**Background**

Small and mid-sized food and household-goods packers still stack cartons by hand at the end of the line. The work injures backs and is hard to staff. They need a collaborative palletizing robot with its own infeed conveyor, which floor staff can run and teach themselves.

**Goals**

- Handle cartons up to 16 kg, from 350 × 250 × 150 mm to 500 × 400 × 400 mm, arriving lengthwise.
- Serve two pallets, each 1200 × 1200 × 140 mm, and fill each to its far corners up to 2.2 m above the floor.
- Stack at least six cartons a minute.
- Accept other tools later on a standard robot tool face (ISO 9409-1), held at any angle.
- Sell for about 45,000 euros at 120 stations a year.

**Constraints**

- The packing line hands cartons over at 630 mm above the floor.
- The station and both pallets fit in a bay of 4.0 × 3.7 m.
- Total mass is at most 500 kg, because many halls are on upper floors.
- Robot and controls share one 220 V single-phase supply of 3300 W. The conveyor may use a socket of its own. Air is available at 0.6 MPa.
- The hall is dry, with card dust in the air.
- People change pallets beside the running machine. ISO 10218, ISO 13854, ISO 13857, EN 619 and IEC 60204-1 apply. The customer may connect a scanner or light curtain.
- The maker has turning, milling, sheet-metal, welding, painting and assembly shops. Regular suppliers cover castings, forgings, mouldings, stampings, extrusions, gears, circuit boards and heat treatment.

The designer's answer:

**What the far corner asks**

With a pallet 10 mm beside the base and centred on the arm's base axis, the smallest carton in the far corner has its centre 425 mm along and 1510 mm across from that axis, a radius of 1.57 m. The tool hangs 184 mm to one side of that axis, so the links must span 1558 mm horizontally. From wrist axis to cups is 443 mm. The wrist therefore works between 733 mm (first layer) and 2643 mm (top layer).

**A shoulder that rises**

The links are 845 and 915 mm, 1760 mm together. A fixed shoulder would best stand halfway, at 1688 mm. It would need 1827 mm of links. Worse, a straight arm's underside would cross the stack's near edge at about 1.9 m, where the layer below the top one already stands at 2.05 m. So the shoulder rides on a lift and works from 1485 to 1928 mm. The top corner then takes 1714 mm of link and the bottom one 1730 mm.

**Pallets in the corners of a T**

A rectangular base as wide as the 1505 mm crossbar would push each pallet out by 327 mm, to a corner radius of 1.89 m. In a T, the pallets stand against an 850 mm deck and the crossbar spreads the front anchors.

Solid 20 mm plate in this outline would weigh 1.64 m² × 0.02 × 7850 = 258 kg, over half the allowance. I fold 3 mm S235 sheet instead and weld four channel ribs beneath. Two lie under the pedestal and carry its pull to the skirts.

A fork truck's forks are about 40 mm thick, and a station levered up for want of room can tip. The recesses in the skirts are therefore 60 mm high. The mast's overhang of 980 N m, on ribs 305 mm apart, pulls the rear one up with 3.2 kN, 1.6 kN at each skirt. The rear anchors hold 525 mm behind it and the other rib is pressed down 305 mm ahead, which takes 1.6 × 525 / 830 = 1.0 kN. At the recess's corner, 211 mm from there, that bends the skirt with 0.21 kN m. The 80 mm left above, with 50 mm of deck, have a section modulus of 4800 mm³, so they see 45 MPa of the steel's 235. A hand pallet truck is 85 mm high and doesn't fit; where no fork truck can go, a machine mover has to set the station down.

A separate cabinet beside a pallet would make the station 3.71 m wide and put cables in the truck's path. The cabinet therefore stands on the deck, round the lift.

**Six joints from three sizes**

Tools at any angle need six axes. A complete bought arm would take most of the price, so I build joints round bought strain wave sets, frameless motors and crossed roller bearings. Three sizes serve two axes each.

Lasting torque is motor × 160 × 0.75. The masses below are estimates.

- **J1, J2:** 6.8 N m gives 816 N m. With both links level, 35.5 kg at 1.76 m, the 10 kg elbow at 0.845 m and the 26 kg upper arm at half its length ask 804 N m of J2. J1 is vertical and only accelerates the load. The reducer allows 819 N m on average and 1147 N m at peak.
- **J3, J4:** 3.5 N m gives 420 N m. With the tool plumb, J3 needs at most 35.5 × 9.81 × 0.915 = 319 N m. J4 carries the wrist 137 mm off its axis: 27.5 × 9.81 × 0.137 = 37 N m.
- **J5, J6:** 0.85 N m gives 102 N m. With the tool plumb, gravity asks almost nothing.

J1's bearing sees about 2 × 804 / 0.125 = 13 kN from tilting, against 50.9 kN static. J2's 12 N m brake could hold 12 × 160 = 1920 N m through the gear, so the reducer's peak is the lower limit.

The links are drawn aluminium tubes with bonded and screwed end fittings. The 116 × 3.5 mm upper tube has a section modulus of 33,800 mm³, so 804 N m gives 24 MPa. Countersinks remove about 11 % of the ring at the screws and about triple the stress at their edges, to some 80 MPa. 6061-T6 yields at 276 MPa; the fatigue life there is still to be calculated.

**Lifting 120 kg beside people**

The moving part weighs about 120 kg with a carton, or 1.2 kN. A 3.2 N m servo, a 2 to 1 belt and a screw of 10 mm lead give 3.2 × 2 × 2π / 0.010 × 0.85 = 3.4 kN. A second brake sits on the screw, in case the belt fails. It holds 3.2 N m where the load asks 1180 × 0.010 / 2π = 1.9 N m. A broken belt doesn't show on the servo's encoder, so the screw has its own, fixed under this brake. When the two disagree, the lift drive drops both brakes; the drop until this one holds is to be tested.

The overhang puts about 980 N m on blocks 240 mm apart, roughly 2 kN each, against 26.5 kN.

The junction box at the column's top comes down towards the cabinet roof. At work the lift stays 100 mm above its reference height, which leaves over 100 mm there for a wrist. It goes lower only to park, at 10 mm/s with a button held. A closed well below the box leaves room for a hand.

**Holding the smallest carton**

Two extruded bars carry 48 bellows cups. A well-centred 350 × 250 mm carton covers 32 of them, and check valves shut the rest. At 42 N each that is 1340 N for a 157 N carton, a reserve for leaky card.

**Rollers without finger traps**

At 107.95 mm pitch, three rollers always lie under a 350 mm carton. The pitch is 8.5 chain links, so a loop between two rollers closes at a whole 30. Every roller is driven, and a cover and tray enclose the chains. An angle on the end stop closes the first roller's nip to 2.5 mm.

**Scanners at two corners**

From the base, a scanner couldn't see past a full pallet to its outer side. Two scanners stand on the floor instead, at diagonally opposite outer corners of the pallets, and each looks along two sides of the station. Their beams lie 300 mm up and pass under the conveyor.

A stop at each pallet change would halt the line, so the safety relay is set to have the arm slowed to 250 mm/s when someone comes in. The cabinet hides a corner behind one pallet, so full speed returns only with the reset button. Whoever presses the one on the console stands in the fields, so a button outside them, in view of that corner, is still to be added. Only the motion controller holds the arm to 250 mm/s; a safe monitor that stops the arm when it goes faster is still to be added too. The fields are set in each hall from the measured stopping time.

**Processes for 120 a year**

Each joint size makes 240 housings a year. Sand casting in A356 suits that, with machining only at seats and seams. Die-casting tools would not pay. Shafts, flanges and fittings are turned.

Base, cabinet and conveyor are laser-cut and bent sheet or sawn tube and bar, with no press tools. Screw threads in thin sheet are clinch nuts.

The joint caps are the exception. Their drafted crown, screw flutes and sleeves need injection moulds, which will dominate the price of each cap.

**Wires inside, air outside**

48 V and the bus run through an energy chain and then the hollow joints. The wrist's cable tube has a 13 mm bore, so two 8 mm hoses can't pass. They run in a conduit clamped outside the arm. Keyed plugs let a joint come off without unthreading the others.

**Order of assembly and service**

The base is welded and coated first. Pedestal, rails, screw and column follow, then the cabinet. Joints are built on the bench, and their encoders are zeroed to the seam dowels. The arm then grows outward from its foot, gripper last. The conveyor is built separately, and each scanner is screwed to a stand that is bolted to the hall's floor.

Four M3 screws free a cap and expose the driver board and the brake's hand release. Before J2 or J3 is released, the links beyond it are propped.

**Check against the brief**

- **16 kg:** met for holding over both pallets on estimated masses, with the tool plumb. The wrist is then at most 1558 mm out, and J2 needs up to 35.5 × 9.81 × 1.558 + 191 = 734 N m of its 816. Starting and stopping come on top, so J2's effective torque over a whole cycle has yet to be worked out. With both links level it has only 12 N m in hand, so that pose is to be tested.
- **Carton range:** met for grip area and roller support. Grip on dusty card is to be tested.
- **Pallets and 2.2 m:** met on reach. The first-layer corner leaves 30 mm of link. Clearance round the stack is to be tested.
- **Six a minute:** to be tested with nobody at the pallets, and missed while a pallet is changed. J1 turns at 120°/s, but full speed needs a scanner or curtain connected. Without one the tool is held to 250 mm/s and the rate is missed. The two scanners therefore come with every station. While one pallet is changed they slow the arm to 250 mm/s; how to keep pace then has to be worked out. Full speed can't return afterwards until there is a reset button outside the fields.
- **Tools at any angle:** the standard face is there, but holding the full load at any angle is missed. A 400 mm carton held out level asks 16 × 9.81 × 0.643 = 101 N m of J5 before the gripper's weight, against 102. At full reach it also raises J2's load to 804 + 101 = 905 N m, against 816, and the gripper's tilt and a heavier J5 come on top. Holding it takes a medium joint at J5 and a stronger J2 and J3, with more mass and price: must later tools carry all 16 kg tilted?
- **Handover at 630 mm:** met, with 60 mm rollers on axles at 600 mm.
- **Bay:** met, 3.39 × 3.57 m with the scanners.
- **Mass:** 402 kg by estimate, to be weighed.
- **Supply:** not shown yet. The 48 V supply and the lift can give 3000 + 1000 W, so the controller must limit the sum of drives and controls to 3300 W. That limit isn't in the model, and whether it leaves enough for six a minute needs a power sum over the cycle. The conveyor has its own inlet.
- **Air:** filter regulator set for 0.6 MPa. Consumption is to be tested.
- **Dust:** filter mats and sealed joint seams, to be tested.
- **Safety standards:** the gaps are designed to them. Contact forces and stopping are to be tested. A safe monitor of the arm's speed is still missing.
- **Price:** not costed; parts, moulds and labour must be priced before release. Own joints, sand castings, sawn tube and folded sheet serve it; the two scanners add to it.
- **Run and taught by floor staff:** not shown. The touch screen and a socket for a teach pendant are there; the pendant and the teaching software aren't in the model yet, and floor staff have to try them.

One question of service stays open. The cabinet door opens fully only with its pallet empty or away: can the buyer always clear that pallet first?

**Pace, people and tilted loads**

The model that follows doesn't have a way to keep pace while a pallet is changed, nor the stronger joints, which await the buyer's answer. It also lacks the reset button outside the fields, the safe monitor of the arm's speed, the power limit, the pendant and the teaching software. These and the open costing hold up its release.

design.py (build123d, millimetres) builds the pieces and their assembly, and ends with product, the parts list, where each made piece names the folder of its shop programs. Part 1 of 7:

FILE: design.py
"""Collaborative carton palletizer: six-axis arm on a lift column, control cabinet, T-base, vacuum gripper and infeed conveyor.

The base axis J1 stands at x = y = 0. Sizes come first, then the pieces, then where each copy goes in the order of assembly.
"""

from collections import defaultdict
from contextlib import contextmanager
from math import asin, ceil, cos, degrees, pi, radians, sin, tan
from types import SimpleNamespace

from build123d import *


# ---------------------------------------------------------------- standard sizes
PITCH = {3: 0.5, 4: 0.7, 5: 0.8, 6: 1.0, 8: 1.25, 10: 1.5, 12: 1.75}  # ISO 261 coarse
CLEAR = {3: 3.4, 4: 4.5, 5: 5.5, 6: 6.6, 8: 9.0, 10: 11.0, 12: 13.5}  # ISO 273 medium
COUNTERBORE = {3: 6.2, 4: 8.0, 5: 9.5, 6: 11.0, 8: 14.0, 10: 17.0}
CAP_HEAD = {3: (5.5, 2.5), 4: (7, 3), 5: (8.5, 4), 6: (10, 5), 8: (13, 6), 10: (16, 8), 12: (18, 10)}  # ISO 4762: head, key
BUTTON_HEAD = {3: (5.7, 1.65, 2), 4: (7.6, 2.2, 2.5), 5: (9.5, 2.75, 3), 6: (10.5, 3.3, 4)}  # ISO 7380: head, height, key
SUNK_HEAD, SUNK_KEY = 2.24, {4: 2.5, 5: 3, 6: 4}  # ISO 10642: head over thread, key
NUT = {5: (8, 4.7), 6: (10, 5.2), 12: (18, 10.8)}  # ISO 4032: flats, height
CLINCH, CLINCH_SHANK = {3: (4.2, 6.3, 1.5), 4: (5.4, 7.9, 2), 5: (6.4, 8.7, 2), 6: (8.75, 11.1, 4)}, 1.4  # self-clinching nuts: hole, body, height
RIVET_NUT = (9, 14)  # M6 rivet nut: hole, length
WASHER_M4, WASHER_M6, LARGE_WASHER = (4.3, 9, 0.8), (6.4, 12, 1.6), (6.4, 18, 1.6)  # ISO 7089 and ISO 7093
G18, G18_PITCH, G14, G14_PITCH = 9.73, 0.907, 13.16, 1.337  # ISO 228 G1/8 and G1/4
KEYWAY = {5: (3, 2.3), 6: (3.5, 2.8)}  # DIN 6885: depth in the shaft and in the hub, by the key's width
PANEL_HOLE, GLAND_HOLE = 22.5, 20.5  # IEC 60947-5-1 operators; M20 glands
LEAD_IN, PLAY, SPIGOT_PLAY = 0.5, 0.04, 0.08  # chamfer of seats; clearance of pilots and of the links' spigots, taken off the shaft
BEARING_FIT, SEAT_PLAY = 0.012, 0.03  # the middle of m5 on a shaft, and the play in a bore that a bought ring slides into
GEAR_PLAY = 0.01  # at each of the four fits between wave generator and circular spline, which leaves them 0.02 off centre at most; each is finished to suit its measured mate
DOWEL_PLAY, DOWEL_POSITION, REGISTER_POSITION = 0.03, 0.025, 0.035  # a seam's dowels have this play in the spigot's piece; their holes, and spigot and socket, lie in zones of these diameters
BUSH_GRIP = 0.3  # what a rubber bush or seal is larger than its hole

# ---------------------------------------------------------------- arm
SHOULDER_Z, UPPER_ARM, FOREARM, FLANGE_DROP = 1385, 845, 915, 140
SWING, UPPER_ANGLE, WRIST_Z = -16, 48, 1323
RIM_SLANT, CAP_GAP, GASKET_T = 16, 1, 1.5  # each cap meets its housing on a plane that rises toward the branch; the foam between them is squeezed by a third
CAP_SCREW_ANGLES, CAP_SEAT, CAP_SLEEVE, CAP_SLEEVE_D = (40, 140, 220, 320), 3.5, 3, 6
GROOVES, GROOVE_DEEP = 4, 0.7
BAND_T, BAND_GRIP = 1, 0.5  # the step for a seam band, and how far the rubber is drawn into it
FLUTE_W, FLUTE_DRAFT, CAP_DRAFT = 6.5, 0.7, 1  # the ways down to the caps' screws, and the mould's draft
NUT_PITCH, RELIEF, NUT_PINS = 1.5, 3, 12  # the ring nut's thread, its run-out and the holes for its socket
SHIM, SHIM_NIP = 0.5, 0.04  # how far the output flange stands proud of the main bearing, and how much thicker the shim there is picked
RETAINER_T, RETAINER_W, RETAINER_NIP, RETAINER_SCREWS = 2, 10.5, 0.2, 4
SHIELD_PILOT, SHIELD_SPIGOT, ROTOR_BEARING_W, SPRING_H, LEDGE = 5, 3, 7, 1.5, 2.5
SPLINE_SCREWS, BOSS_SCREWS, CASE_SCREWS, BRAKE_SCREWS = 12, 8, 6, 3
BRAKE_PILOT, TUBE_BEARING_W = 2, 4
RELEASE_ANGLE, RELEASE_SWING, RELEASE_ARC = 190, 12, 350  # each brake's hand release: where its lever rests, how far it turns, and the length of its groove
RELEASE_Z, RELEASE_T, RELEASE_W, RELEASE_DEEP, RELEASE_PLAY = 2.5, 2.5, 8, 1.5, 0.05
BOARD_T, STANDOFF, BOARD_SLEEVE, POST_THREAD = 1.6, 10, 3, 6
RING_HUB, RING_DISC, RING_COLLAR, READ_HEAD, READ_GAP = 5, 1.5, 8, 1.2, 0.8  # the code rings and the heads that read them
CARRIER_WALL, CARRIER_FLOOR, CARRIER_SKIRT, CARRIER_WAY = 3, 2.5, 7, 7
GAP_PADS, GAP_PAD_T = {"Large": (40, 16, 31), "Small": (26, 10, 22.5)}, 3.5  # under each board's transistors: length, width, distance from the axis
LEAD_ANGLES, BRAKE_LEAD_ANGLE, RIBBON_ANGLE = (80, 90, 100), 165, -22  # where the leads of motor, brake and encoder come out
GEAR_EFFICIENCY = 0.75  # of a strain wave set under load
# Each 48 V pair and the bus have keyed plugs of their own size, which pass the arm's ways one by one: width, height
PLUGS = {"Large": (19, 10), "Medium": (16, 8), "Small": (10, 6), "Bus": (8, 6)}
PLUG_LEN, PLUG_NOSE, PLUG_GRIP, COUPLER_LEN = 10, 7, 0.05, 16
BASE_SOCKET, BASE_SOCKET_X, BASE_SOCKET_SCREWS, BASE_SOCKET_WAYS = (26, 38), 180, 38, {"Large": (0, 31), "Medium": (0, 21), "Small": (-5, 12), "Bus": (6, 12)}
COUPLER, COUPLER_AT, COUPLER_WAYS = (18, 17), (40, 26), {"Medium": (0, 12), "Small": (0, 4)}  # over a driver board, at this radius and angle
COUPLER_POST, COUPLER_EAR = 20, 4


def frame_size(**sizes):
    """One of the three joint sizes. z runs from the face that the output bolts to (0) toward the cap, x toward the side branch."""
    j = SimpleNamespace(**sizes)
    j.mouth_z = j.collar + 1
    j.bearing_top = j.bearing_z + j.bearing[2]
    j.disc_z = j.bearing_top + SHIM
    j.cup_z = j.disc_z + j.disc
    j.pilot_top = j.cup_z + j.boss_h
    j.spline_z = j.cup_z + j.cup_depth
    j.spline_top = j.spline_z + j.spline_w
    j.floor_z = j.spline_top + SHIELD_PILOT - 1
    j.front_z = j.shield_top + SHIELD_SPIGOT - LEDGE - ROTOR_BEARING_W
    j.stack_z = j.shield_top + SHIELD_SPIGOT + 1.5 + j.overhang
    j.rear_z = j.stack_z + j.stack + j.overhang + 2
    j.case_top = j.rear_z + ROTOR_BEARING_W + SPRING_H + LEDGE
    j.brake_top = j.case_top + j.brake_h
    j.ring_z = j.brake_top + 0.5
    j.shaft_top = j.ring_z + RING_HUB
    j.tube_seal_z = j.shaft_top - j.tube_seal[1]
    j.tube_bearing_z = j.tube_seal_z - TUBE_BEARING_W
    j.reader_z = j.brake_top + STANDOFF
    j.track_z = j.reader_z - READ_HEAD - READ_GAP
    j.carrier_top = j.reader_z + BOARD_T + CARRIER_FLOOR
    j.carrier_od = j.case_od + 2 * CARRIER_WALL
    j.board_z = j.carrier_top + BOARD_SLEEVE
    j.release_r = max(j.board_d, j.carrier_od) / 2 + 1.5
    j.dowel_r = (j.spigot + j.neck) / 4 - BAND_T / 2
    j.drive = (round(j.motor[0] * j.ratio * GEAR_EFFICIENCY), j.gear_nm[1], j.motor[2] * 6 // j.ratio)
    j.key_zs = ((j.spline_z + j.front_z) / 2, j.case_top + j.key[2] / 2)
    j.band_w = j.spigot_len - 1.5
    j.radial_seat = j.neck / 2 - BAND_T - 0.4
    return j


# The outer sizes stand in each table's first two lines
# gear_nm: the reducer's limits for average and for repeated peak torque; motor: N m lasting, N m at peak, top rpm
# dowel_gaps: the gaps between a seam's screws in which its dowels stand; they are uneven, so that a joint fits one way only
LARGE = frame_size(
    name="Large", od=200, neck=165, step=66, branch_z=132, branch_x=122, rim_z=215, top_z=266, blend=4,
    cap_edge=9, cap_screw_r=93.5, groove=(2.4, 11), collar=4,
    wall=7, cap_wall=3, boss=12, spigot=140, spigot_len=20, spigot_bore=116, radial_m=6, radial_n=18, radial_len=20, dowel=(6, 12), dowel_gaps=(0, 4, 9, 14),
    bearing=(100, 150, 20), bearing_z=20, bearing_kn=50.9, bearing_grams=(832, 618), land=120, seal=(140, 7.5), nut=155, nut_pin=(4, 6), shim_od=120, disc=7.5,
    gear=45, ratio=160, gear_nm=(819, 1147), gear_grams=(1150, 460, 690), spline_od=155, spline_w=19, spline_pcd=140, spline_m=8, spline_len=40,
    pitch_d=114.3, cup_depth=31, boss_d=72, boss_h=10, boss_bore=36, boss_pcd=54, boss_m=12, boss_len=35, washer=3, hub=42,
    shield_od=168, shield_top=116, rotor_bearing=(50, 65), shaft_bore=35, key=(6, 4, 16, 2.2), clip=(39.5, 1.75),
    stator=132, stack=30, overhang=6.5, air_d=98, rotor_bore=80, slots=24, poles=28, motor=(6.8, 20, 3200), motor_grams=(911, 560, 532),
    case_od=143, case_flange=(161, 6), case_pcd=152, case_m=4, case_len=12,
    brake_od=128, brake_h=23, brake_pcd=116, brake_m=4, brake_len=30, brake_nm=12, brake_grams=(1200, 170, 30),
    tube_d=30, tube_bore=26, tube_seal=(37, 4), post_pcd=74, board="Large", board_d=120, board_hole=30, wire=5.6, phase=4.4, lead_d=6)
MEDIUM = frame_size(
    name="Medium", od=165, neck=140, step=60, branch_z=105, branch_x=102, rim_z=188, top_z=232, blend=4,
    cap_edge=9, cap_screw_r=76.5, groove=(2.2, 9), collar=3,
    wall=6.5, cap_wall=3, boss=11, spigot=118, spigot_len=16, spigot_bore=98, radial_m=5, radial_n=16, radial_len=16, dowel=(6, 12), dowel_gaps=(0, 3, 8, 13),
    bearing=(80, 120, 16), bearing_z=17, bearing_kn=42.1, bearing_grams=(402, 298), land=95, seal=(110, 6), nut=125, nut_pin=(4, 6), shim_od=100, disc=6.5,
    gear=40, ratio=160, gear_nm=(586, 841), gear_grams=(850, 340, 510), spline_od=135, spline_w=17, spline_pcd=120, spline_m=6, spline_len=35,
    pitch_d=101.6, cup_depth=28, boss_d=64, boss_h=8, boss_bore=32, boss_pcd=50, boss_m=10, boss_len=30, washer=2.5, hub=35,
    shield_od=137, shield_top=99, rotor_bearing=(40, 52), shaft_bore=29, key=(5, 3, 14, 1.8), clip=(33, 1.5),
    stator=102, stack=22, overhang=5.5, air_d=76, rotor_bore=62, slots=18, poles=20, motor=(3.5, 10, 3200), motor_grams=(396, 235, 230),
    case_od=110, case_flange=(130, 5), case_pcd=120, case_m=4, case_len=12,
    brake_od=102, brake_h=18, brake_pcd=90, brake_m=4, brake_len=25, brake_nm=6, brake_grams=(560, 90, 24),
    tube_d=25, tube_bore=22, tube_seal=(32, 4), post_pcd=74, board="Large", board_d=120, board_hole=30, wire=4.4, phase=3.6, lead_d=5)
SMALL = frame_size(
    name="Small", od=112, neck=98, step=24, branch_z=65, branch_x=72, rim_z=130, top_z=166, blend=3,
    cap_edge=7, cap_screw_r=50.5, groove=(2, 7.5), collar=3,
    wall=5, cap_wall=2.5, boss=9, spigot=80, spigot_len=13, spigot_bore=64, radial_m=4, radial_n=8, radial_len=16, dowel=(4, 10), dowel_gaps=(0, 3, 5),
    bearing=(50, 80, 13), bearing_z=14, bearing_kn=20.9, bearing_grams=(157, 113), land=60, seal=(72, 7), nut=85, nut_pin=(3, 5), shim_od=62, disc=3.5,
    gear=25, ratio=160, gear_nm=(140, 229), gear_grams=(210, 84, 126), spline_od=85, spline_w=10, spline_pcd=75, spline_m=4, spline_len=25,
    pitch_d=63.5, cup_depth=22, boss_d=40, boss_h=5, boss_bore=20, boss_pcd=30, boss_m=6, boss_len=20, washer=2, hub=24,
    shield_od=88, shield_top=75.5, rotor_bearing=(30, 42), shaft_bore=18.5, key=(3, 3, 8, 1.5), clip=(22.9, 1.2),
    stator=70, stack=11, overhang=4.5, air_d=51, rotor_bore=40, slots=18, poles=20, motor=(0.85, 2.4, 5600), motor_grams=(98, 104, 79),
    case_od=74, case_flange=(88, 3.5), case_pcd=81, case_m=3, case_len=8,
    brake_od=70, brake_h=12, brake_pcd=62, brake_m=3, brake_len=16, brake_nm=1.4, brake_grams=(200, 30, 17),
    tube_d=15, tube_bore=13, tube_seal=(21, 3), post_pcd=58, board="Small", board_d=84, board_hole=18, wire=2.8, phase=2.2, lead_d=3.5)
SIZES = (LARGE, MEDIUM, SMALL)

# Sockets of the driver boards: x, y on the board
SOCKETS = {"Large": {"power tube": (-44, 0), "power branch": (44, 0), "bus tube": (-14, -44), "bus branch": (14, -44), "motor": (0, 47), "brake": (-44, 24), "encoder": (42, -25)},
           "Small": {"power tube": (-33, 0), "power branch": (33, 0), "bus tube": (-8, -33), "bus branch": (8, -33), "motor": (0, 33), "brake": (-31, 12), "encoder": (31, -12), "tool": (-31.5, -12)}}
SOCKET_H = {"Large": {"power": 10, "bus": 4, "motor": 28, "brake": 6, "encoder": 4}, "Small": {"power": 10, "bus": 4, "motor": 4, "brake": 6, "encoder": 4, "tool": 4}}
SIDE_ENTRIES = {("Small", "motor"): 5}  # a 17.5 A terminal block takes its leads from the board's rim, this far from its middle

UPPER_TUBE, FORE_TUBE = (116, 3.5), (96, 3)  # diameter; wall
BOND_GAP, SLEEVE_WALL, SLEEVE_PAST, TUBE_SCREWS = 0.5, 6, 18, 6
# Tube end fittings: the joint size and tube that they join, their rim, where the tube begins, and where its screws and band clamp lie
SHOULDER_END = SimpleNamespace(j=LARGE, tube=UPPER_TUBE, rim=7.5, tube_z=22, screw_z=68)
ELBOW_END = SimpleNamespace(j=MEDIUM, tube=UPPER_TUBE, rim=6, tube_z=22, screw_z=68)
FOREARM_ROOT = SimpleNamespace(j=MEDIUM, tube=FORE_TUBE, rim=17.5, tube_z=38, screw_z=70)
WRIST_END = SimpleNamespace(j=SMALL, tube=FORE_TUBE, rim=6, tube_z=10, screw_z=50)
UPPER_TUBE_LEN = UPPER_ARM - LARGE.branch_x - MEDIUM.branch_x - SHOULDER_END.tube_z - ELBOW_END.tube_z
FORE_TUBE_LEN = FOREARM - MEDIUM.branch_z - SMALL.branch_x - FOREARM_ROOT.tube_z - WRIST_END.tube_z
CONDUIT_D, CLAMP_W, CLAMP_T, CLAMP_SLOTS, HOLDER_RISE = 21, 16, 0.8, 18, 43
FOOT_H, FOOT_FLOOR, FOOT_PILOT, FOOT_PCD, FOOT_SCREWS, FOOT_DOWEL = 48, 14, 70, 110, 8, 8

# ---------------------------------------------------------------- tool
TOOL_FLANGE_H, TOOL_STEP, TOOL_FLOOR = FLANGE_DROP - SMALL.branch_z, 36, 18
TOOL_FACE, TOOL_PCD, TOOL_PILOT, TOOL_DOWEL = 80, 63, 40, 6  # ISO 9409-1-63-4-M6
M8_THREAD, M8_FLANGE, M8_TAIL, M8_MATE, M8_CORE, M8_PINS = (10, 0.75), (13, 3), 12, (8, 7), 5.4, (3.5, 1.4)  # IEC 61076-2-104 M8 socket, coding A, front mounted
M8_CUP, M8_PLAY, M8_SPOT_FACE, M8_PLUG = 3, 0.06, (16, 1), (10, 8, 18)  # its solder ends, the play between its parts, and its flat seat; its angled plug's diameter, nut and leg
SPACER_H, SPACER_D, SPACER_BORE, SPACER_FLANGE, SPACER_CLAMPS = 190, 50, 36, 11, (54, 126)
STRAP = (11, 1.5, 4)  # width, thickness, and the gap within a pair
CROSS_PLATE = (105, 320, 10)
BAR_LEN, BAR_W, BAR_H, BAR_Y, BAR_END_T = 346, 130, 46, 95, 12
BAR_WALL, BAR_FLOOR, BAR_SCREW_Y, BAR_SCREW_X, BAR_PORT_Z = 3, 6, 57, 40, (7, 38)
BAR_LANE = 24  # the floor is thinned to the wall over this width between the rows of cups
BAR_GASKET_T, BAR_SINK = 1, 4.5  # washers in the gasket's holes stop its squeeze at a fifth
CUP_D, CUP_H, CUP_GRID = 40, 57, (44, 42, 8, 3)  # pitch along and across, cups a row; rows
EJECTOR, EJECTOR_X, EJECTOR_TILT, BLOW_OFF_X = (100, 44, 16), -120, 25, 160
DIVIDER, DIVIDER_AT = (40, 30, 18), (22, -87)
CARTON = (380, 340, 250)

# ---------------------------------------------------------------- base
BASE_LEN, BASE_SPAN, BASE_H, BASE_FRONT, DECK_W, CROSSBAR_W, BASE_T = 1716, 1505, 140, 912, 850, 280, 3
BASE_BACK, CROSSBAR_X = BASE_FRONT - BASE_LEN, BASE_FRONT - CROSSBAR_W
FORK_XS, FORK_W, FORK_H = (-185, 265), 240, 60
RIB_XS, RIB_FLANGE, RIB_LEN, RIB_NOTCH = (-345, -40, 115, 405), 50, DECK_W - 2 * BASE_T, (4, 12)
SKIRT_SCREWS = ((430, 30), (430, 110))
END_FRAME_T, END_SCREW_INSET = 5, 14
ANCHOR_BLOCK, ANCHOR_T, ANCHOR_REACH, ANCHOR_HOLE, ANCHOR_SCREWS = (22, 72, 64), 6, 68, 18, (18, (23, 52))
PAD, PAD_SCREW_YS = (60, 340, 20), (-140, -55, 55, 140)

# ---------------------------------------------------------------- lift
STROKE, STROKE_BELOW, OVERRUN = 565, 12, 10
WORK_LIFT = 100  # the lowest that the lift goes at work, which leaves a wrist's room between junction box and roof (ISO 13854)
COLUMN, COLUMN_WALL, COLUMN_BOSS, COLUMN_SCREW, COLUMN_Z, COLUMN_TOP = 180, 4, 26, 76, 202, 1175
TOP_PLATE, TOP_PLATE_T, TOP_PLATE_WAY = COLUMN, 30, 24  # flush with the column, so that no edge of it closes on the roof
CARRIAGE, CARRIAGE_SCREW_ZS, BLOCK_ZS = (20, 330, 320), (230, 320, 410, 500), (245, 485)
RAIL, RAIL_Y, RAIL_Z, RAIL_PITCH, RAIL_PAD, RAIL_SHOULDER = (23, 22, 900), 130, 185, 60, (30, 15), 3
BLOCK, BLOCK_HOLES = (70, 84, 36), (57, 45)  # size 25 flanged block: width, length, height over the rail's foot
CARRIAGE_X = -COLUMN / 2 - CARRIAGE[0]
RAIL_X = CARRIAGE_X - BLOCK[2]
UPRIGHT, PEDESTAL_T, HEAD_Z, HEAD_T = (120, 60, 4), 15, 1090, 12
PEDESTAL_Z = BASE_H + PAD[2]
UPRIGHT_X = RAIL_X - RAIL_PAD[1] - UPRIGHT[0] / 2
GUSSET = (80, 300, 8)
SCREW_X, SCREW_D, SCREW_LEAD, SCREW_ENDS = -165, 25, 10, (15, 17)  # the ends take the brake and the pulley
SUPPORT, SUPPORT_AXIS, SUPPORT_HOLES, SUPPORT_ZS = (88, 60, 42, 26), 34, (70, 22), (220, 1055)  # BK20 and BF20 bearing units
SCREW_BRAKE, SCREW_BRAKE_Z, SCREW_BRAKE_KEY = (66, 25, 14), SUPPORT_ZS[0] - SUPPORT_HOLES[1] / 2, -11  # coil housing and foot; its screws' height, and its key's from there
SCREW_ENCODER, ENCODER_MAGNET, ENCODER_GAP, ENCODER_Z = (46, 10, 38), (12, 6), 1, -SCREW_BRAKE[1] - SCREW_BRAKE[2] / 2  # diameter, height and screw circle; its seat under the brake, from the brake's screws
BRIDGE, BRIDGE_SEAT = (2 * RAIL_Y - UPRIGHT[1], 60, 15), (96, 1)
BUFFER, BUFFER_AT = (20, 15), (-103, 65)
SENSOR, SENSOR_Y, SENSOR_GAP, SENSOR_RISE, SENSOR_NUT = (12, 55), -84, 2, BUFFER[1] + OVERRUN, (17, 4)
SENSOR_ANGLE, SENSOR_ANGLE_X, SENSOR_SCREW_XS = (36, 24, 38, 3), -138, (-16, -29)
NUT_Z, NUT_BODY, NUT_FLANGE, NUT_PCD, NUT_ANGLES = 345, (40, 85), (62, 12, 48), 51, (0, 45, 135, 180, 225, 315)  # DIN 69051 flange
NUT_BRACKET, NUT_BRACKET_SCREWS = (86, 84, 50), (31, 13)
BELT_PITCH, BELT_W, PULLEY_TEETH, BELT_CENTRES, PULLEY_Z = 5, 15, (48, 24), 133.6, 1106
PULLEY_W, PULLEY_HUB, PULLEY_SCREW_ZS = 21, 11, (27, -6)  # the screw's pulley has its hub up, the servo's down
SERVO, SERVO_PCD, SERVO_SHAFT, SERVO_PILOT, SERVO_FLANGE = (80, 175), 90, (19, 40), (70, 3), 10
SERVO_X, SERVO_KEY_Z = SCREW_X - BELT_CENTRES, 22
JUNCTION, JUNCTION_Z, JUNCTION_T, JUNCTION_LIP, JUNCTION_SCREW_Y, BACKER_T = (170, 130, 68), 1170, 2, 20, 48, 6
JUNCTION_GLAND, JUNCTION_SOCKET_Z, CLIP_SCREWS = (-15, 44), 45.5, ((39, 63), 42)
EYE_SCREW, EYE_RING = (-50, -80), (-30, -27, 17)
JUNCTION_X = (TOP_PLATE + JUNCTION[0]) / 2
DRAG, DRAG_R, DRAG_X, DRAG_LOOP_Z, DRAG_FIXED_Z, DRAG_POST, DRAG_SCREW_Y = (26, 56, 3), 55, 240, 540, 900, (100, 20, 3), 36  # the energy chain
DRAG_POST_X = DRAG_X - 2 * DRAG_R - DRAG[0] / 2 - DRAG[2]
BUS_D, AIR_D, PENDANT_D = 3, 8, 5
CHAIN_LAYER, CHAIN_GRIP = 6, (12, 2)  # the wires lie on the inside of the energy chain's bend, the hoses on the outside; the length of the grip in each end, and how deep it sits
# The wires that ride on the lift: diameter, place across the energy chain, and place in the round bundle
HARNESS = {**{(j.name, k): (j.wire, k * y, (k * a, b)) for j, y, a, b in ((LARGE, 3.4, 3.2, 3), (MEDIUM, 9.4, 5, -2.6), (SMALL, 14, 1.6, -6.4)) for k in (-1, 1)},
           ("Bus", 0): (BUS_D, 18, (0, -2.2)), ("Pendant data", 0): (BUS_D, 22, (7.9, 1.6)), ("Pendant stop", 0): (PENDANT_D, -19.5, (0, 7.4))}

# ---------------------------------------------------------------- cabinet
CAB_BACK, CAB_SEAMS, CAB_FRONT, CAB_W, CAB_TOP, CAB_SLOPE, CAB_CORNER = -796, (-93, 142), 352, 440, 1160, 260, 30
CAB_T, SEAM, RETURN = 1.5, 2, 20
PANEL_RETURN, RETURN_ZS = 25, (178, CAB_TOP - 8)  # the folded edges run from just over the sill to just under the roof
PLINTH_T, PLINTH_LIP, PLINTH_NOSE, PLINTH_CORNER, PLINTH_SCREWS = 5, 4, 34, 60, ((-700, -460, 160, 280), 195)
CAB_Z = BASE_H + PLINTH_T + 1
SILL, SILL_SCREW_Z, SILL_SCREW_XS = (6, 30), 158, (-750, -430, -113, -73, 122, 162, 300)
ROOF_RAIL, ROOF_RAIL_Y, ROOF_RAIL_XS, ROOF_SCREW_XS = (25, 6), 110, (-200, 318), (-73, 122, 200, 280)
COLLAR_XS, COLLAR_W, COLLAR_T, COLLAR_WAY = (-102, 298), 250, 4, COLUMN + 6
WELL_Z, WELL_T, CHAIN_WAY = 1045, 2, (40, 64)  # the well leaves 25 for a finger round the junction box and 100 for a hand under it (ISO 13854)
VENT, VENT_CUT, VENT_SCREWS, VENT_AT, INTAKE_Z = 150, 124, 136, (-298, 1037), 330
LAMP_AT = (-400, 150)
DOOR_AT, DOOR, DOOR_GAP, DOOR_DEEP = (-550, 535), (440, 670), 2, 16  # on the far side
HINGE, HINGE_ZS, HINGE_HOLES, LOCK_INSET = (56, 50, 6), (310, 760), (17, 15), 32
SCREEN, SCREEN_CUT, SCREEN_SCREWS, SCREEN_UP, BUTTON_ROW, BUTTON_YS = (336, 224), (304, 192), (320, 208), 42, -118, (-130, -40, 30, 100)
BACKPLATE, BACKPLATE_AT, BACKPLATE_POST, BACKPLATE_SCREWS = (380, 630, 2), (-560, 535), 20, (350, 600)
# Units on the backplate: width, height, depth, and their place from its middle
UNITS = {"Motion controller": (240, 150, 80, 38, 205), "Lift drive": (56, 160, 150, -150, 200), "Drive supply": (280, 126, 84, 20, 25),
         "Mains filter": (100, 56, 42, 110, -245), "Drive contactor": (50, 56, 60, 30, -245), "Drive fuse": (72, 56, 36, -36, -245)}
# The braking resistors lie on an aluminium plate of their own over the door, across the cabinet from the drives and level with the fan that blows out
HEAT_PLATE, HEAT_PLATE_AT, HEAT_PLATE_SCREWS = (180, 260, 3), (-440, 975), (150, 230)
RESISTORS = {"Lift resistor": (60, 150, 30, 40, 0), "Brake resistor": (40, 126, 30, -50, 0)}
DUCT, DUCT_WALL, DUCT_BARB, FLOOR_DUCT_AT, TOP_DUCT_AT = (420, 40, 25), 1.5, 0.5, (-170, 191), (-100, -150)  # the trunking that takes every cable past the carriage
DUCT_SCREW_XS = {"floor": (-180, 180), "top": (-180, -70)}
CLEAT_T, CLEAT_AXIS, CLEAT_SEAT, CLEATS = 14, 18, 20, {"Mains cleat": 10, "Arm cleat": 16, "Harness cleat": 20}  # cable clamps and their bores
MAINS_CLEATS, DECK_CLEATS, HARNESS_CLEAT_Z, ARM_CLEAT_X = (172, (109, -62, -190)), ((-650, -500, 200), -157), 940, 111
EARTH_BAR, EARTH_WAYS, EARTH_PITCH, EARTH_BAR_AT = (144, 10, 12), 12, 10, (-90, -303)  # one terminal for each conductor (IEC 60204-1)
DIN_RAIL, DIN_RAIL_V = (340, 35, 7.5), -125  # EN 60715 top-hat rail
DIN_UNITS = {"Breaker": (36, 82, 70, (136,)), "Contactor": (45, 78, 86, (94, 48)), "Safety relay": (45, 99, 112, (2,)),
             "Control supply": (39, 124, 117, (-42,)), "IO module": (48, 100, 70, (-87,)), "Terminal row": (52, 58, 44, (-138,))}
AIR_AT, AIR_SCREWS, VALVE_Y = (-30, 540), 40, 100
PORT_PLATE, PORT_PLATE_Z, PORT_SCREWS, PORT_YS = (220, 150, 2), 315, (200, 60), (0, 55)
EARTH_STUD = (6, 16)
CABINET_PORTS = ("Service socket", "Cable gland", "Cable gland", "Cable gland")
FOOT_PORTS, FOOT_PORT_Z = {"Mains inlet": -150, "Link socket": -85, "Guard socket": -35}, 166  # low on the front, over the plinth's nose

# ---------------------------------------------------------------- conveyor
CONV_X, CONV_LEN, CONV_Y, CONV_INNER, CONV_Z = 957, 1522, -75, 690, 540
CHANNEL = (100, 35, 3)
ROLLERS, ROLLER_X, ROLLER_Z, ROLLER_D, ROLLER_AXLE = 14, 1039, 600, 60, 15
CHAIN_PITCH, CHAIN_ROLLER, CHAIN_PLATE, SPROCKET_TEETH, SPROCKET_W, SPROCKET_ROWS = 12.7, 8.5, 11.8, 13, 7, (19, 41)  # ISO 606 08B
CHAIN_PIN, CHAIN_CLIP = (4.45, 17), 3.9  # the connecting link's clip stands this far beyond the pins, on the side away from the other row
ROLLER_PITCH = 8.5 * CHAIN_PITCH
SPROCKET_R = CHAIN_PITCH / 2 / sin(pi / SPROCKET_TEETH)
DRIVEN_ROLLER, DRIVE_LINKS, GEARMOTOR, GEARMOTOR_PCD, GEARMOTOR_SHAFT = 2, 46, (90, 65, 150), 104, (15, 42)
GEARMOTOR_SQUARE = GEARMOTOR_PCD * sin(radians(45))
GEARMOTOR_X = ROLLER_X + (DRIVEN_ROLLER + 0.5) * ROLLER_PITCH
DRIVE_DROP = ((((DRIVE_LINKS - SPROCKET_TEETH) * CHAIN_PITCH - ROLLER_PITCH) / 2) ** 2 - (ROLLER_PITCH / 2) ** 2) ** 0.5
GUARD, GUARD_T, MOUNT_T, MOUNT_DEEP, MOUNT_TAB = (150, 143, 30), 1.5, 3, 84, 26
TAKE_UP, NUT_BAR = (2, 10), (16, 88, 8)  # the gearmotor's travel up and down in its slots, which takes up 3 % of the drive chain
LEG, LEG_XS, LEG_Z, LEG_Y = (60, 3), (1109, 2331), 100, 352
LEG_HEAD, LEG_HEAD_T, LEG_HEAD_SCREWS, LEG_PLUG_T, LEVEL_FOOT = (158, 56), 3, (60, 364), 12, (100, 12, 190)
CROSS_BRACE, LONG_BRACE, BRACE_Z, BRACE_TAB = (40, 60, 3), (40, 30, 2), 206, (90, 36, 4)
TIE, TIE_INSET, TIE_SCREW_XS = (50, 30, 5), 24, (-12, 17)
STOP, STOP_T = (520, 262), 3
NIP_GUARD, NIP_GUARD_YS, NIP_GUARD_DROP = (35, 22), (-283, 341), 4  # it leaves under 5 to the first roller (EN 619), and lies this far below the carton
COVER_W, COVER_T, COVER_RISE, COVER_XS, COVER_SCREW_XS = 92, 1.5, 18, (988, 2483), (1005, 1360, 2440)
TRAY_Z, TRAY_LIP, TRAY_LAP, ROLLER_GAP, TRAY_WINDOW = CONV_Z + 0.5, 12, 3, 3, (154, ceil(CHAIN_PIN[1] / 2 + CHAIN_CLIP + 2))  # the tray under the chains, and its window's length and reach past the sprocket row; no gap to them takes a finger (ISO 13857)
GUIDE, GUIDE_STRIP, GUIDE_XS, GUIDE_Y, GUIDE_Z = (14, 46), 8, (1024, 2496), -322, 697
BRACKET_XS, BRACKET, BRACKET_SCREW_ZS, GUIDE_ROD = (1172, 1737, 2250), (42, 20, 172), (560, 618), (12, 165)
BRACKET_SLOT, BRACKET_CHEEK = 18, (4, 22, 60)  # the cheeks: thickness, height, and the length of their taper
SWITCH_BOX, SWITCH_BOX_AT, BOX_T, BOX_SPACER, BOX_SCREWS = (324, 320, 152), (1977, 662), 2, 34, (240, (562, 618))
BOX_DOOR_H, BOX_DOOR_DEEP, BOX_CONTROLS, BOX_HINGES = 302, 18, (-96, -16, 48, 112), (-96, 88)
BOX_UNITS = {"Inverter": (70, 130, 100, 0, 0), "Box breaker": (40, 70, 60, -85, 10), "Box contactor": (45, 70, 80, 85, 30), "Box terminals": (60, 50, 35, 76, -72)}
BOX_PORTS, BOX_PORT_XS, BOX_PORT_Z = ("Cable gland", "Cable gland", "Mains inlet", "Link socket"), (-80, -40, 40, 90), 26  # in its floor, clear of the channel
BOX_EARTH_AT, BOX_FRAME, BOX_SEAL, BOX_SEAL_H, BOX_SEAL_INSET = (-40, -100), 20, 12, 18, 6
LEAD_HOLE, LEAD_HOLE_X = 12, 1880  # in the near channel's flange behind the switch box
PHOTOCELL, PHOTOCELL_X, PHOTOCELL_AIM = (16, 28, 35), 970, -20
SCANNER_AT, SCANNER_FOOT, SCANNER_Z = (690, 1725), (120, 8), 300  # just outside two opposite corners of the pallets; its beam passes under the conveyor
SCANNER, SCANNER_FLANGE = (100, 80, 76), 6  # diameter, its beam's height over its underside, and screw circle; the stand's flange

# ---------------------------------------------------------------- helpers
X, Y, Z = Vector(1, 0, 0), Vector(0, 1, 0), Vector(0, 0, 1)
ON = (Align.CENTER, Align.CENTER, Align.MIN)
UNDER = (Align.CENTER, Align.CENTER, Align.MAX)
CUT = Mode.SUBTRACT
HOLES = []  # the round holes of the pieces built so far, for the machines' programs


def at(origin, z=Z, x=None):
    """A place whose z axis points along z."""
    return Location(Plane(Vector(origin), x_dir=x or (X if abs(Vector(z).normalized().X) < 0.9 else Y), z_dir=z))


def bolt_circle(pcd, count, z, start=0, down=False):
    return [Rot(0, 0, start + 360 * k / count) * at((pcd / 2, 0, z), -Z if down else Z) for k in range(count)]


def radial(r, count, z):
    """Places round a cylinder, facing outward; none lies on the x axis."""
    return [Rot(0, 0, 360 * (k + 0.5) / count) * at((r, 0, z), X) for k in range(count)]


def grid(dx, dy, z=0.0, down=False):
    return [at((a * dx / 2, b * dy / 2, z), -Z if down else Z) for a in (-1, 1) for b in (-1, 1)]


def within(frame, places):
    return [frame * place for place in places]


def half_section(*corners):
    """Half the section of a round piece from (diameter, z); a third value is the corner's chamfer, or its radius if negative."""
    with BuildSketch() as sketch:
        Polygon(*[(d / 2, z) for d, z, *_ in corners], align=None)
        for d, z, *edge in corners:
            if edge:
                corner = sketch.vertices().sort_by_distance((d / 2, z))[0]
                chamfer(corner, edge[0]) if edge[0] > 0 else fillet(corner, -edge[0])
    return Plane.XZ * sketch.sketch


def ring_section(bore, od, z0, z1):
    return half_section((bore, z0), (od, z0), (od, z1), (bore, z1))


def folded(plane, t, *corners, radius=None):
    """The section of sheet t thick that is bent along these corners of its outer face, with the metal to their left."""
    points = [Vector(*corner) for corner in corners]
    ways = [(b - a).normalized() for a, b in zip(points, points[1:])]
    lefts = [Z.cross(way) for way in ways]
    inner = [points[0] + lefts[0] * t, *(p + (a + b) * (t / (1 + a.dot(b))) for p, a, b in zip(points[1:], lefts, lefts[1:])), points[-1] + lefts[-1] * t]
    with BuildSketch() as sketch:
        Polygon(*points, *inner[::-1], align=None)
        for p, q, a, b in zip(points[1:], inner[1:], ways, ways[1:]):
            outside, inside = (p, q) if a.cross(b).Z > 0 else (q, p)
            fillet(sketch.vertices().sort_by_distance(inside)[0], radius or t)
            fillet(sketch.vertices().sort_by_distance(outside)[0], (radius or t) + t)
    return plane * sketch.sketch


def bores(places, d, depth, mode=CUT, kind="plain", pitch=None):
    """Round holes that go down from each place."""
    with Locations(*places):
        Cylinder(d / 2, depth, align=UNDER, mode=mode)
    if mode == CUT:
        HOLES.extend(SimpleNamespace(kind=kind, place=place, d=d, depth=depth, pitch=pitch) for place in places)


def lifted(places, z):
    return [place * Pos(0, 0, z) for place in places]


def drilled(places, m, depth):
    """Clearance holes for screws of size m."""
    bores(lifted(places, 0.5), CLEAR[m], depth + 1)


def tapped(places, m, depth, through=False):
    """Threads at their major diameter; a blind one is drilled three pitches deeper."""
    if through:
        bores(lifted(places, 0.5), m, depth + 1, kind="through thread")
    else:
        bores(places, m, depth, kind="blind thread")
        bores(places, m - PITCH[m], depth + 3 * PITCH[m], kind="core")


def clinch_holes(places, m, t):
    """Drilled holes for self-clinching nuts, which are pressed in from behind."""
    bores(lifted(places, 0.5), CLINCH[m][0], t + 1, kind="close")


def thread_depth(m, engaged):
    return ceil(engaged + 1.5 * PITCH[m])


def counterbored(places, m, depth, sink):
    """Clearance holes below the places where the heads bear, and room for the heads above them."""
    drilled(places, m, depth)
    bores(lifted(places, sink), COUNTERBORE[m], sink, kind="counterbore")


def countersunk(places, m, depth):
    drilled(places, m, depth)
    with Locations(*lifted(places, 1)):
        Cone(m / 2, SUNK_HEAD * m / 2 + 1, (SUNK_HEAD - 1) * m / 2 + 1, align=UNDER, mode=CUT)
    HOLES.extend(SimpleNamespace(kind="countersink", place=place, d=SUNK_HEAD * m, depth=SUNK_HEAD * m / 2) for place in places)


def block(x0, x1, y0, y1, z0, z1, mode=Mode.ADD):
    with Locations(((x0 + x1) / 2, (y0 + y1) / 2, (z0 + z1) / 2)):
        Box(abs(x1 - x0), abs(y1 - y0), abs(z1 - z0), mode=mode)


def make_box_section(w, h, wall, length):
    """Rectangular tube along z."""
    with BuildPart() as tube:
        with BuildSketch():
            RectangleRounded(w, h, 2 * wall)
            RectangleRounded(w - 2 * wall, h - 2 * wall, wall, mode=CUT)
        extrude(amount=length)
    return tube.part


def make_tray(w, h, deep, t):
    """A sheet w x h on z = 0 with its four edges folded up."""
    with BuildPart() as tray:
        extrude(folded(Plane.XZ, t, (-w / 2, deep), (-w / 2, 0), (w / 2, 0), (w / 2, deep)), h / 2 - 2 * t - 0.5, both=True)
        extrude(folded(Plane.YZ, t, (-h / 2, deep), (-h / 2, 0), (h / 2, 0), (h / 2, deep)), w / 2 - 2 * t - 0.5, both=True)
    return tray.part


def make_ring(bore, od, height):
    with BuildPart() as ring:
        revolve(ring_section(bore, od, 0, height), Axis.Z)
    return ring.part


# ---------------------------------------------------------------- joint pieces, in three sizes
def rim_plane(j, lift=0.0):
    slant = radians(RIM_SLANT)
    return Plane((0, 0, j.rim_z), x_dir=(cos(slant), 0, sin(slant)), z_dir=(-sin(slant), 0, cos(slant))).offset(lift)


def rim_top(j):
    return j.rim_z + j.od / 2 * tan(radians(RIM_SLANT))


def branch(j):
    """The side branch's face; z points out of it."""
    return at((j.branch_x, 0, j.branch_z), X, Z)


def cap_screws(j, lift=0.0):
    return [at((x := j.cap_screw_r * cos(radians(a)), j.cap_screw_r * sin(radians(a)), j.rim_z + x * tan(radians(RIM_SLANT)) + lift)) for a in CAP_SCREW_ANGLES]


def radial_screws(j):
    """The tops of the countersunk heads round a socket whose face is z = 0."""
    return radial(j.radial_seat, j.radial_n, -j.spigot_len / 2)


def spigot_threads(j):
    tapped(radial(j.spigot / 2, j.radial_n, -j.spigot_len / 2), j.radial_m, (j.spigot - j.spigot_bore) / 2 + 0.5, through=True)


def seam_dowels(j, z, down=False):
    """The dowels across a seam's face take its torque and give the joint its zero; the radial screws hold it together."""
    return [Rot(0, 0, 360 * gap / j.radial_n) * at((j.dowel_r, 0, z), -Z if down else Z) for gap in j.dowel_gaps]


def blind_reamed(places, d, depth):
    bores(places, d, depth, kind="reamed")
    bores(places, round(d) - 0.2, depth + 1, kind="core")


def socket_holes(j, frame=Location()):
    countersunk(within(frame, radial_screws(j)), j.radial_m, j.radial_seat - j.spigot / 2 + 1)
    blind_reamed(within(frame, seam_dowels(j, 0)), j.dowel[0], j.dowel[1] - j.collar)


def housing_skin(j, bottom, top, reach):
    """A housing's outside: neck, body and side branch, blended."""
    shoulder = (j.od - j.neck) / 2
    with BuildPart() as skin:
        revolve(Rot(0, 0, 180) * half_section((0, bottom), (j.neck, bottom), (j.neck, j.step - shoulder / 4, -shoulder / 2.5), (j.od, j.step + shoulder / 4, -shoulder / 2.5),
                                              (j.od, top), (0, top)), Axis.Z)
        with Locations(at((0, 0, j.branch_z), X, Z)):
            Cylinder(j.neck / 2, reach, align=ON)
        fillet([edge for edge in skin.edges(Select.NEW) if edge.center().X < reach - 1], j.blend)
    return skin.part


def housing_room(j, top, reach):
    """The cored room above the gear's seat and in the branch, less the four bosses for the cap's screws."""
    bore = j.od - 2 * j.wall
    with BuildPart() as room:
        with Locations(at((0, 0, j.branch_z), X, Z)):
            Cylinder(j.spigot / 2 - 3, reach, align=ON)
        Cylinder(bore / 2 - 1, j.floor_z, align=ON, mode=CUT)
        revolve(Rot(0, 0, 180) * half_section((0, j.floor_z), (bore, j.floor_z, -3), (bore, top), (0, top)), Axis.Z)
        for place in cap_screws(j):
            x, y, z = place.position
            with BuildPart(mode=CUT):
                with BuildSketch(Plane.XY.offset(z - 30)):
                    with Locations((x, y * (1 + j.boss / j.od))):
                        SlotCenterToCenter(2 * abs(y) * j.boss / j.od, j.boss, rotation=90)
                extrude(amount=top - z + 30)
                split(bisect_by=Plane((x, y, z - 16), z_dir=(0, y / abs(y), 1.5)))
    return room.part


def housing_bore(j):
    """Corners of the turned bore: thread and run-out for the ring nut, bearing seat, way for the flexspline, and the circular spline's seat."""
    way, relief_z = max(ceil(j.pitch_d) + 5, j.shim_od + 1), j.bearing_z - 0.5
    seat, recess, spline = j.bearing[1] + SEAT_PLAY, max(j.land + 9, way + 2), j.spline_od + GEAR_PLAY
    return [(j.nut, j.mouth_z), (j.nut, relief_z - RELIEF), (j.nut + 0.4, relief_z - RELIEF), (j.nut + 0.4, relief_z), (seat, relief_z),
            (seat, j.bearing_top), (recess, j.bearing_top), (recess, j.cup_z + 1), (way, j.cup_z + 1),
            (way, j.spline_z), (spline, j.spline_z), (spline, j.floor_z + 1)]


def make_housing(j):
    with BuildPart() as housing:
        add(housing_skin(j, j.mouth_z, rim_top(j) + 1, j.branch_x))
        add(housing_room(j, rim_top(j) + 2, j.branch_x + 1), mode=CUT)
        split(bisect_by=rim_plane(j), keep=Keep.BOTTOM)
        revolve(half_section((0, j.mouth_z), *housing_bore(j), (0, j.floor_z + 1)), Axis.Z, mode=CUT)
        tapped(bolt_circle(j.spline_pcd, SPLINE_SCREWS, j.spline_z, 15), j.spline_m, thread_depth(j.spline_m, spline_grip(j)))
        with Locations(branch(j)):
            add(revolve(half_section((0, 0), (j.spigot + 2 * LEAD_IN, 0), (j.spigot, -LEAD_IN), (j.spigot, -j.spigot_len - 1), (0, -j.spigot_len - 1)), Axis.Z, mode=Mode.PRIVATE), mode=CUT)
            add(Pos(0, 0, -j.band_w) * make_ring(j.neck - 2 * BAND_T, j.neck + 2, j.band_w + 1), mode=CUT)
        socket_holes(j, branch(j))
        bores(cap_screws(j, 2), CAP_SLEEVE_D, CAP_SLEEVE + 2, kind="counterbore")
        tapped(cap_screws(j, -CAP_SLEEVE), 3, 7)
    return housing.part


def spline_grip(j):
    return j.spline_len - (j.shield_top - j.spline_m - 0.5 - j.spline_z)


def cap_body(j, inset):
    """The cap's drafted crown with its four flutes, above the rim; the inset gives the room inside, where the flutes blend into the wall with half its thickness."""
    low, top, lean = 2 * j.rim_z - rim_top(j) - 1, j.top_z - inset, tan(radians(CAP_DRAFT))
    d = j.od - 2 * inset
    with BuildPart() as body:
        crown = revolve(Rot(0, 0, 180) * half_section((0, low), (d, low), (d - 2 * lean * (top - low), top, inset - j.cap_edge), (0, top)), Axis.Z).shell()
        for angle, seat in zip(CAP_SCREW_ANGLES, cap_screws(j, CAP_SEAT - 2 * inset)):
            with BuildSketch(Plane.XY.offset(seat.position.Z)):
                with Locations(Rot(0, 0, angle) * Pos(j.cap_screw_r + 5, 0)):
                    SlotCenterToCenter(10, FLUTE_W + 1.6 * inset)
            extrude(amount=j.top_z - seat.position.Z + 1, taper=-FLUTE_DRAFT, mode=CUT)
        split(bisect_by=rim_plane(j, CAP_GAP), keep=Keep.TOP)
        if inset:
            at_flutes = [edge for edge in body.edges() if min((edge @ 0.5 - seat.position).cross(Z).length for seat in cap_screws(j)) < FLUTE_W + inset]
            fillet([edge for edge in at_flutes if crown.distance_to(edge @ 0.5) < 0.01], inset / 2)
    return body.part

def cap_skin(j):
    width, pitch = j.groove
    with BuildPart() as skin:
        add(cap_body(j, 0))
        for k in range(GROOVES):
            x = j.od / 12 + k * pitch
            reach = ((j.od / 2 - j.cap_edge - 4) ** 2 - x ** 2) ** 0.5
            block(x - width / 2, x + width / 2, -reach, reach, j.top_z - GROOVE_DEEP, j.top_z + 1, CUT)
    return skin.part


def make_cap(j):
    """The yellow cap: a rounded crown with four grooves, and four flutes down to its screws."""
    with BuildPart() as cap:
        add(cap_skin(j))
        add(cap_body(j, j.cap_wall), mode=CUT)
        with Locations(*cap_screws(j, -CAP_SLEEVE)):
            Cone(CAP_SLEEVE_D / 2 - 0.35, CAP_SLEEVE_D / 2 - 0.2, CAP_SEAT + CAP_SLEEVE - 0.5, align=ON)
        drilled(cap_screws(j, CAP_SEAT), 3, CAP_SEAT + CAP_SLEEVE)
    return cap.part


def make_cap_gasket(j):
    """Flat on z = 0, at its free thickness; it lies on the housing's slanted rim."""
    stretch = 1 / cos(radians(RIM_SLANT))
    holes = [(place.position.X * stretch, place.position.Y) for place in cap_screws(j)]
    with BuildPart() as gasket:
        with BuildSketch():
            Ellipse((j.od / 2 - 0.5) * stretch, j.od / 2 - 0.5)
            Ellipse((j.od / 2 - j.wall) * stretch, j.od / 2 - j.wall, mode=CUT)
            with Locations(*holes):
                Circle(5)
                Circle(3.3, mode=CUT)
        extrude(amount=GASKET_T)
    return gasket.part


def make_output_flange(j):
    """Spigot, collar, the seal's land, the main bearing's seat and the pilot that centres clamp disc and flexspline."""
    seat, pilot = j.bearing[0] + BEARING_FIT, j.boss_bore - GEAR_PLAY
    with BuildPart() as flange:
        revolve(half_section((j.spigot_bore, -j.spigot_len, LEAD_IN), (j.spigot - SPIGOT_PLAY, -j.spigot_len, 1), (j.spigot - SPIGOT_PLAY, 0), (j.neck, 0, LEAD_IN), (j.neck, j.collar, LEAD_IN),
                             (j.land, j.collar), (j.land, j.bearing_z, 1), (seat, j.bearing_z), (seat, j.disc_z, LEAD_IN), (pilot, j.disc_z), (pilot, j.pilot_top, LEAD_IN),
                             (j.tube_d, j.pilot_top), (j.tube_d, j.bearing_z / 2, 1), (j.land / 2, j.bearing_z / 2), (j.spigot_bore, -4)), Axis.Z)
        spigot_threads(j)
        bores(seam_dowels(j, j.collar), j.dowel[0] + DOWEL_PLAY, j.collar, kind="reamed")
        tapped(bolt_circle(j.boss_pcd, BOSS_SCREWS, j.disc_z), j.boss_m, thread_depth(j.boss_m, j.boss_len - j.washer - j.boss_h - j.disc))
    return flange.part


def make_ring_nut(j):
    """Clamps the main bearing's outer ring and carries the lip seal; a socket with twelve pins tightens it."""
    z0 = j.mouth_z + 0.5
    with BuildPart() as nut:
        revolve(half_section((j.seal[0], z0, LEAD_IN), (j.nut, z0, 1), (j.nut, j.bearing_z - 1, 1), (j.bearing[1] - 1, j.bearing_z - 1), (j.bearing[1] - 1, j.bearing_z), (j.land + 8, j.bearing_z),
                             (j.land + 8, z0 + j.seal[1]), (j.seal[0], z0 + j.seal[1])), Axis.Z)
        bores(bolt_circle((j.seal[0] + j.nut) / 2 - 1, NUT_PINS, z0, down=True), *j.nut_pin)
    return nut.part


def make_clamp_disc(j):
    """Between flexspline and output flange; its rim clamps the main bearing's inner ring through the shim."""
    with BuildPart() as disc:
        rim = min(j.land - 1, ceil(j.pitch_d) + 3)
        revolve(half_section((j.boss_bore, 0, LEAD_IN), (rim, 0, LEAD_IN), (rim, j.disc - 1, LEAD_IN), (j.boss_d, j.disc - 1), (j.boss_d, j.disc), (j.boss_bore, j.disc, LEAD_IN)), Axis.Z)
        drilled(bolt_circle(j.boss_pcd, BOSS_SCREWS, j.disc), j.boss_m, j.disc)
    return disc.part


def make_cable_tube(j):
    """Shields the wires from the rotor; its free end runs in a bearing and a seal, and carries the output's code ring."""
    low, seat_z, top = j.bearing_z / 2 + 2, j.tube_bearing_z - 1, j.track_z - RING_DISC + RING_COLLAR
    with BuildPart() as tube:
        revolve(half_section((j.tube_bore, low, 0.3), (j.tube_d - PLAY, low, 0.3), (j.tube_d - PLAY, j.pilot_top), (j.tube_d + 1, j.pilot_top), (j.tube_d + 1, seat_z),
                             (j.tube_d - GEAR_PLAY, seat_z), (j.tube_d - GEAR_PLAY, top, 0.3), (j.tube_bore, top, 0.3)), Axis.Z)
    return tube.part


def spline_screws(j):
    return bolt_circle(j.spline_pcd, SPLINE_SCREWS, j.shield_top - j.spline_m - 0.5, 15)


def retainer_screws(j, z):
    return bolt_circle(j.rotor_bearing[1] + 9, RETAINER_SCREWS, z, 45, down=True)


def make_front_shield(j):
    """Clamps the circular spline, and carries the motor case and, against a ledge, the rotor's fixed bearing."""
    od, top, recess, ceiling = j.rotor_bearing[1], j.shield_top + SHIELD_SPIGOT, ceil(j.pitch_d) + 3, j.front_z + RETAINER_NIP
    with BuildPart() as shield:
        revolve(half_section((recess, j.spline_top), (j.spline_od, j.spline_top, LEAD_IN), (j.spline_od, j.spline_top + SHIELD_PILOT),
                             (j.shield_od, j.spline_top + SHIELD_PILOT, LEAD_IN), (j.shield_od, j.shield_top, LEAD_IN), (j.stator - GEAR_PLAY, j.shield_top), (j.stator - GEAR_PLAY, top, LEAD_IN),
                             (od - 4, top), (od - 4, top - LEDGE), (od + GEAR_PLAY, top - LEDGE), (od + GEAR_PLAY, ceiling, LEAD_IN), (recess, ceiling)), Axis.Z)
        counterbored(spline_screws(j), j.spline_m, j.shield_top - j.spline_top, j.spline_m + SHIELD_SPIGOT + 1)
        tapped(bolt_circle(j.case_pcd, CASE_SCREWS, j.shield_top, 30), j.case_m, thread_depth(j.case_m, j.case_len - j.case_flange[1]))
        tapped(retainer_screws(j, ceiling), 3, top - ceiling, through=True)
    return shield.part


def make_bearing_retainer(j):
    """Clamps the fixed bearing's outer ring in the front shield, so that the wave generator's thrust is held both ways."""
    bore = j.rotor_bearing[1] - 4
    with BuildPart() as retainer:
        revolve(ring_section(bore, bore + 2 * RETAINER_W, 0, RETAINER_T), Axis.Z)
        drilled(retainer_screws(j, 0), 3, RETAINER_T)
    return retainer.part


def lead_holes(j):
    return [Rot(0, 0, angle) * at((j.case_od / 2, 0, j.rear_z - j.overhang / 2 - 1), X) for angle in LEAD_ANGLES]


def make_motor_case(j):
    """Holds the stator against a shoulder, the floating rotor bearing with its wave spring, and the brake in a pilot."""
    od, (flange, thick), stack_top = j.rotor_bearing[1] + SEAT_PLAY, j.case_flange, j.stack_z + j.stack
    pilot, rim = j.brake_od + SEAT_PLAY, j.case_top + BRAKE_PILOT
    with BuildPart() as case:
        revolve(half_section((j.stator, j.shield_top, LEAD_IN), (flange, j.shield_top, LEAD_IN), (flange, j.shield_top + thick, LEAD_IN), (j.case_od, j.shield_top + thick),
                             (j.case_od, rim, LEAD_IN), (pilot, rim, LEAD_IN), (pilot, j.case_top), (int(od) - 5, j.case_top, LEAD_IN), (int(od) - 5, j.case_top - LEDGE),
                             (od, j.case_top - LEDGE), (od, j.rear_z, LEAD_IN), (j.stator - 3, j.rear_z), (j.stator - 3, stack_top), (j.stator, stack_top)), Axis.Z)
        drilled(bolt_circle(j.case_pcd, CASE_SCREWS, j.shield_top + thick, 30), j.case_m, thick - 0.5)
        tapped(bolt_circle(j.brake_pcd, BRAKE_SCREWS, j.case_top), j.brake_m, j.case_top - j.rear_z, through=True)
        bores(lead_holes(j), j.lead_d, (j.case_od - j.stator) / 2 + 2.5)
    return case.part


def ground_seats(j):
    """The wave generator's and the two bearings' seats on the rotor shaft: diameter, from and to."""
    bearing, step = j.rotor_bearing[0] + BEARING_FIT, j.front_z + RETAINER_NIP
    return (j.hub - GEAR_PLAY, j.spline_z, step), (bearing, step, j.front_z + ROTOR_BEARING_W), (bearing, j.rear_z, j.rear_z + ROTOR_BEARING_W)
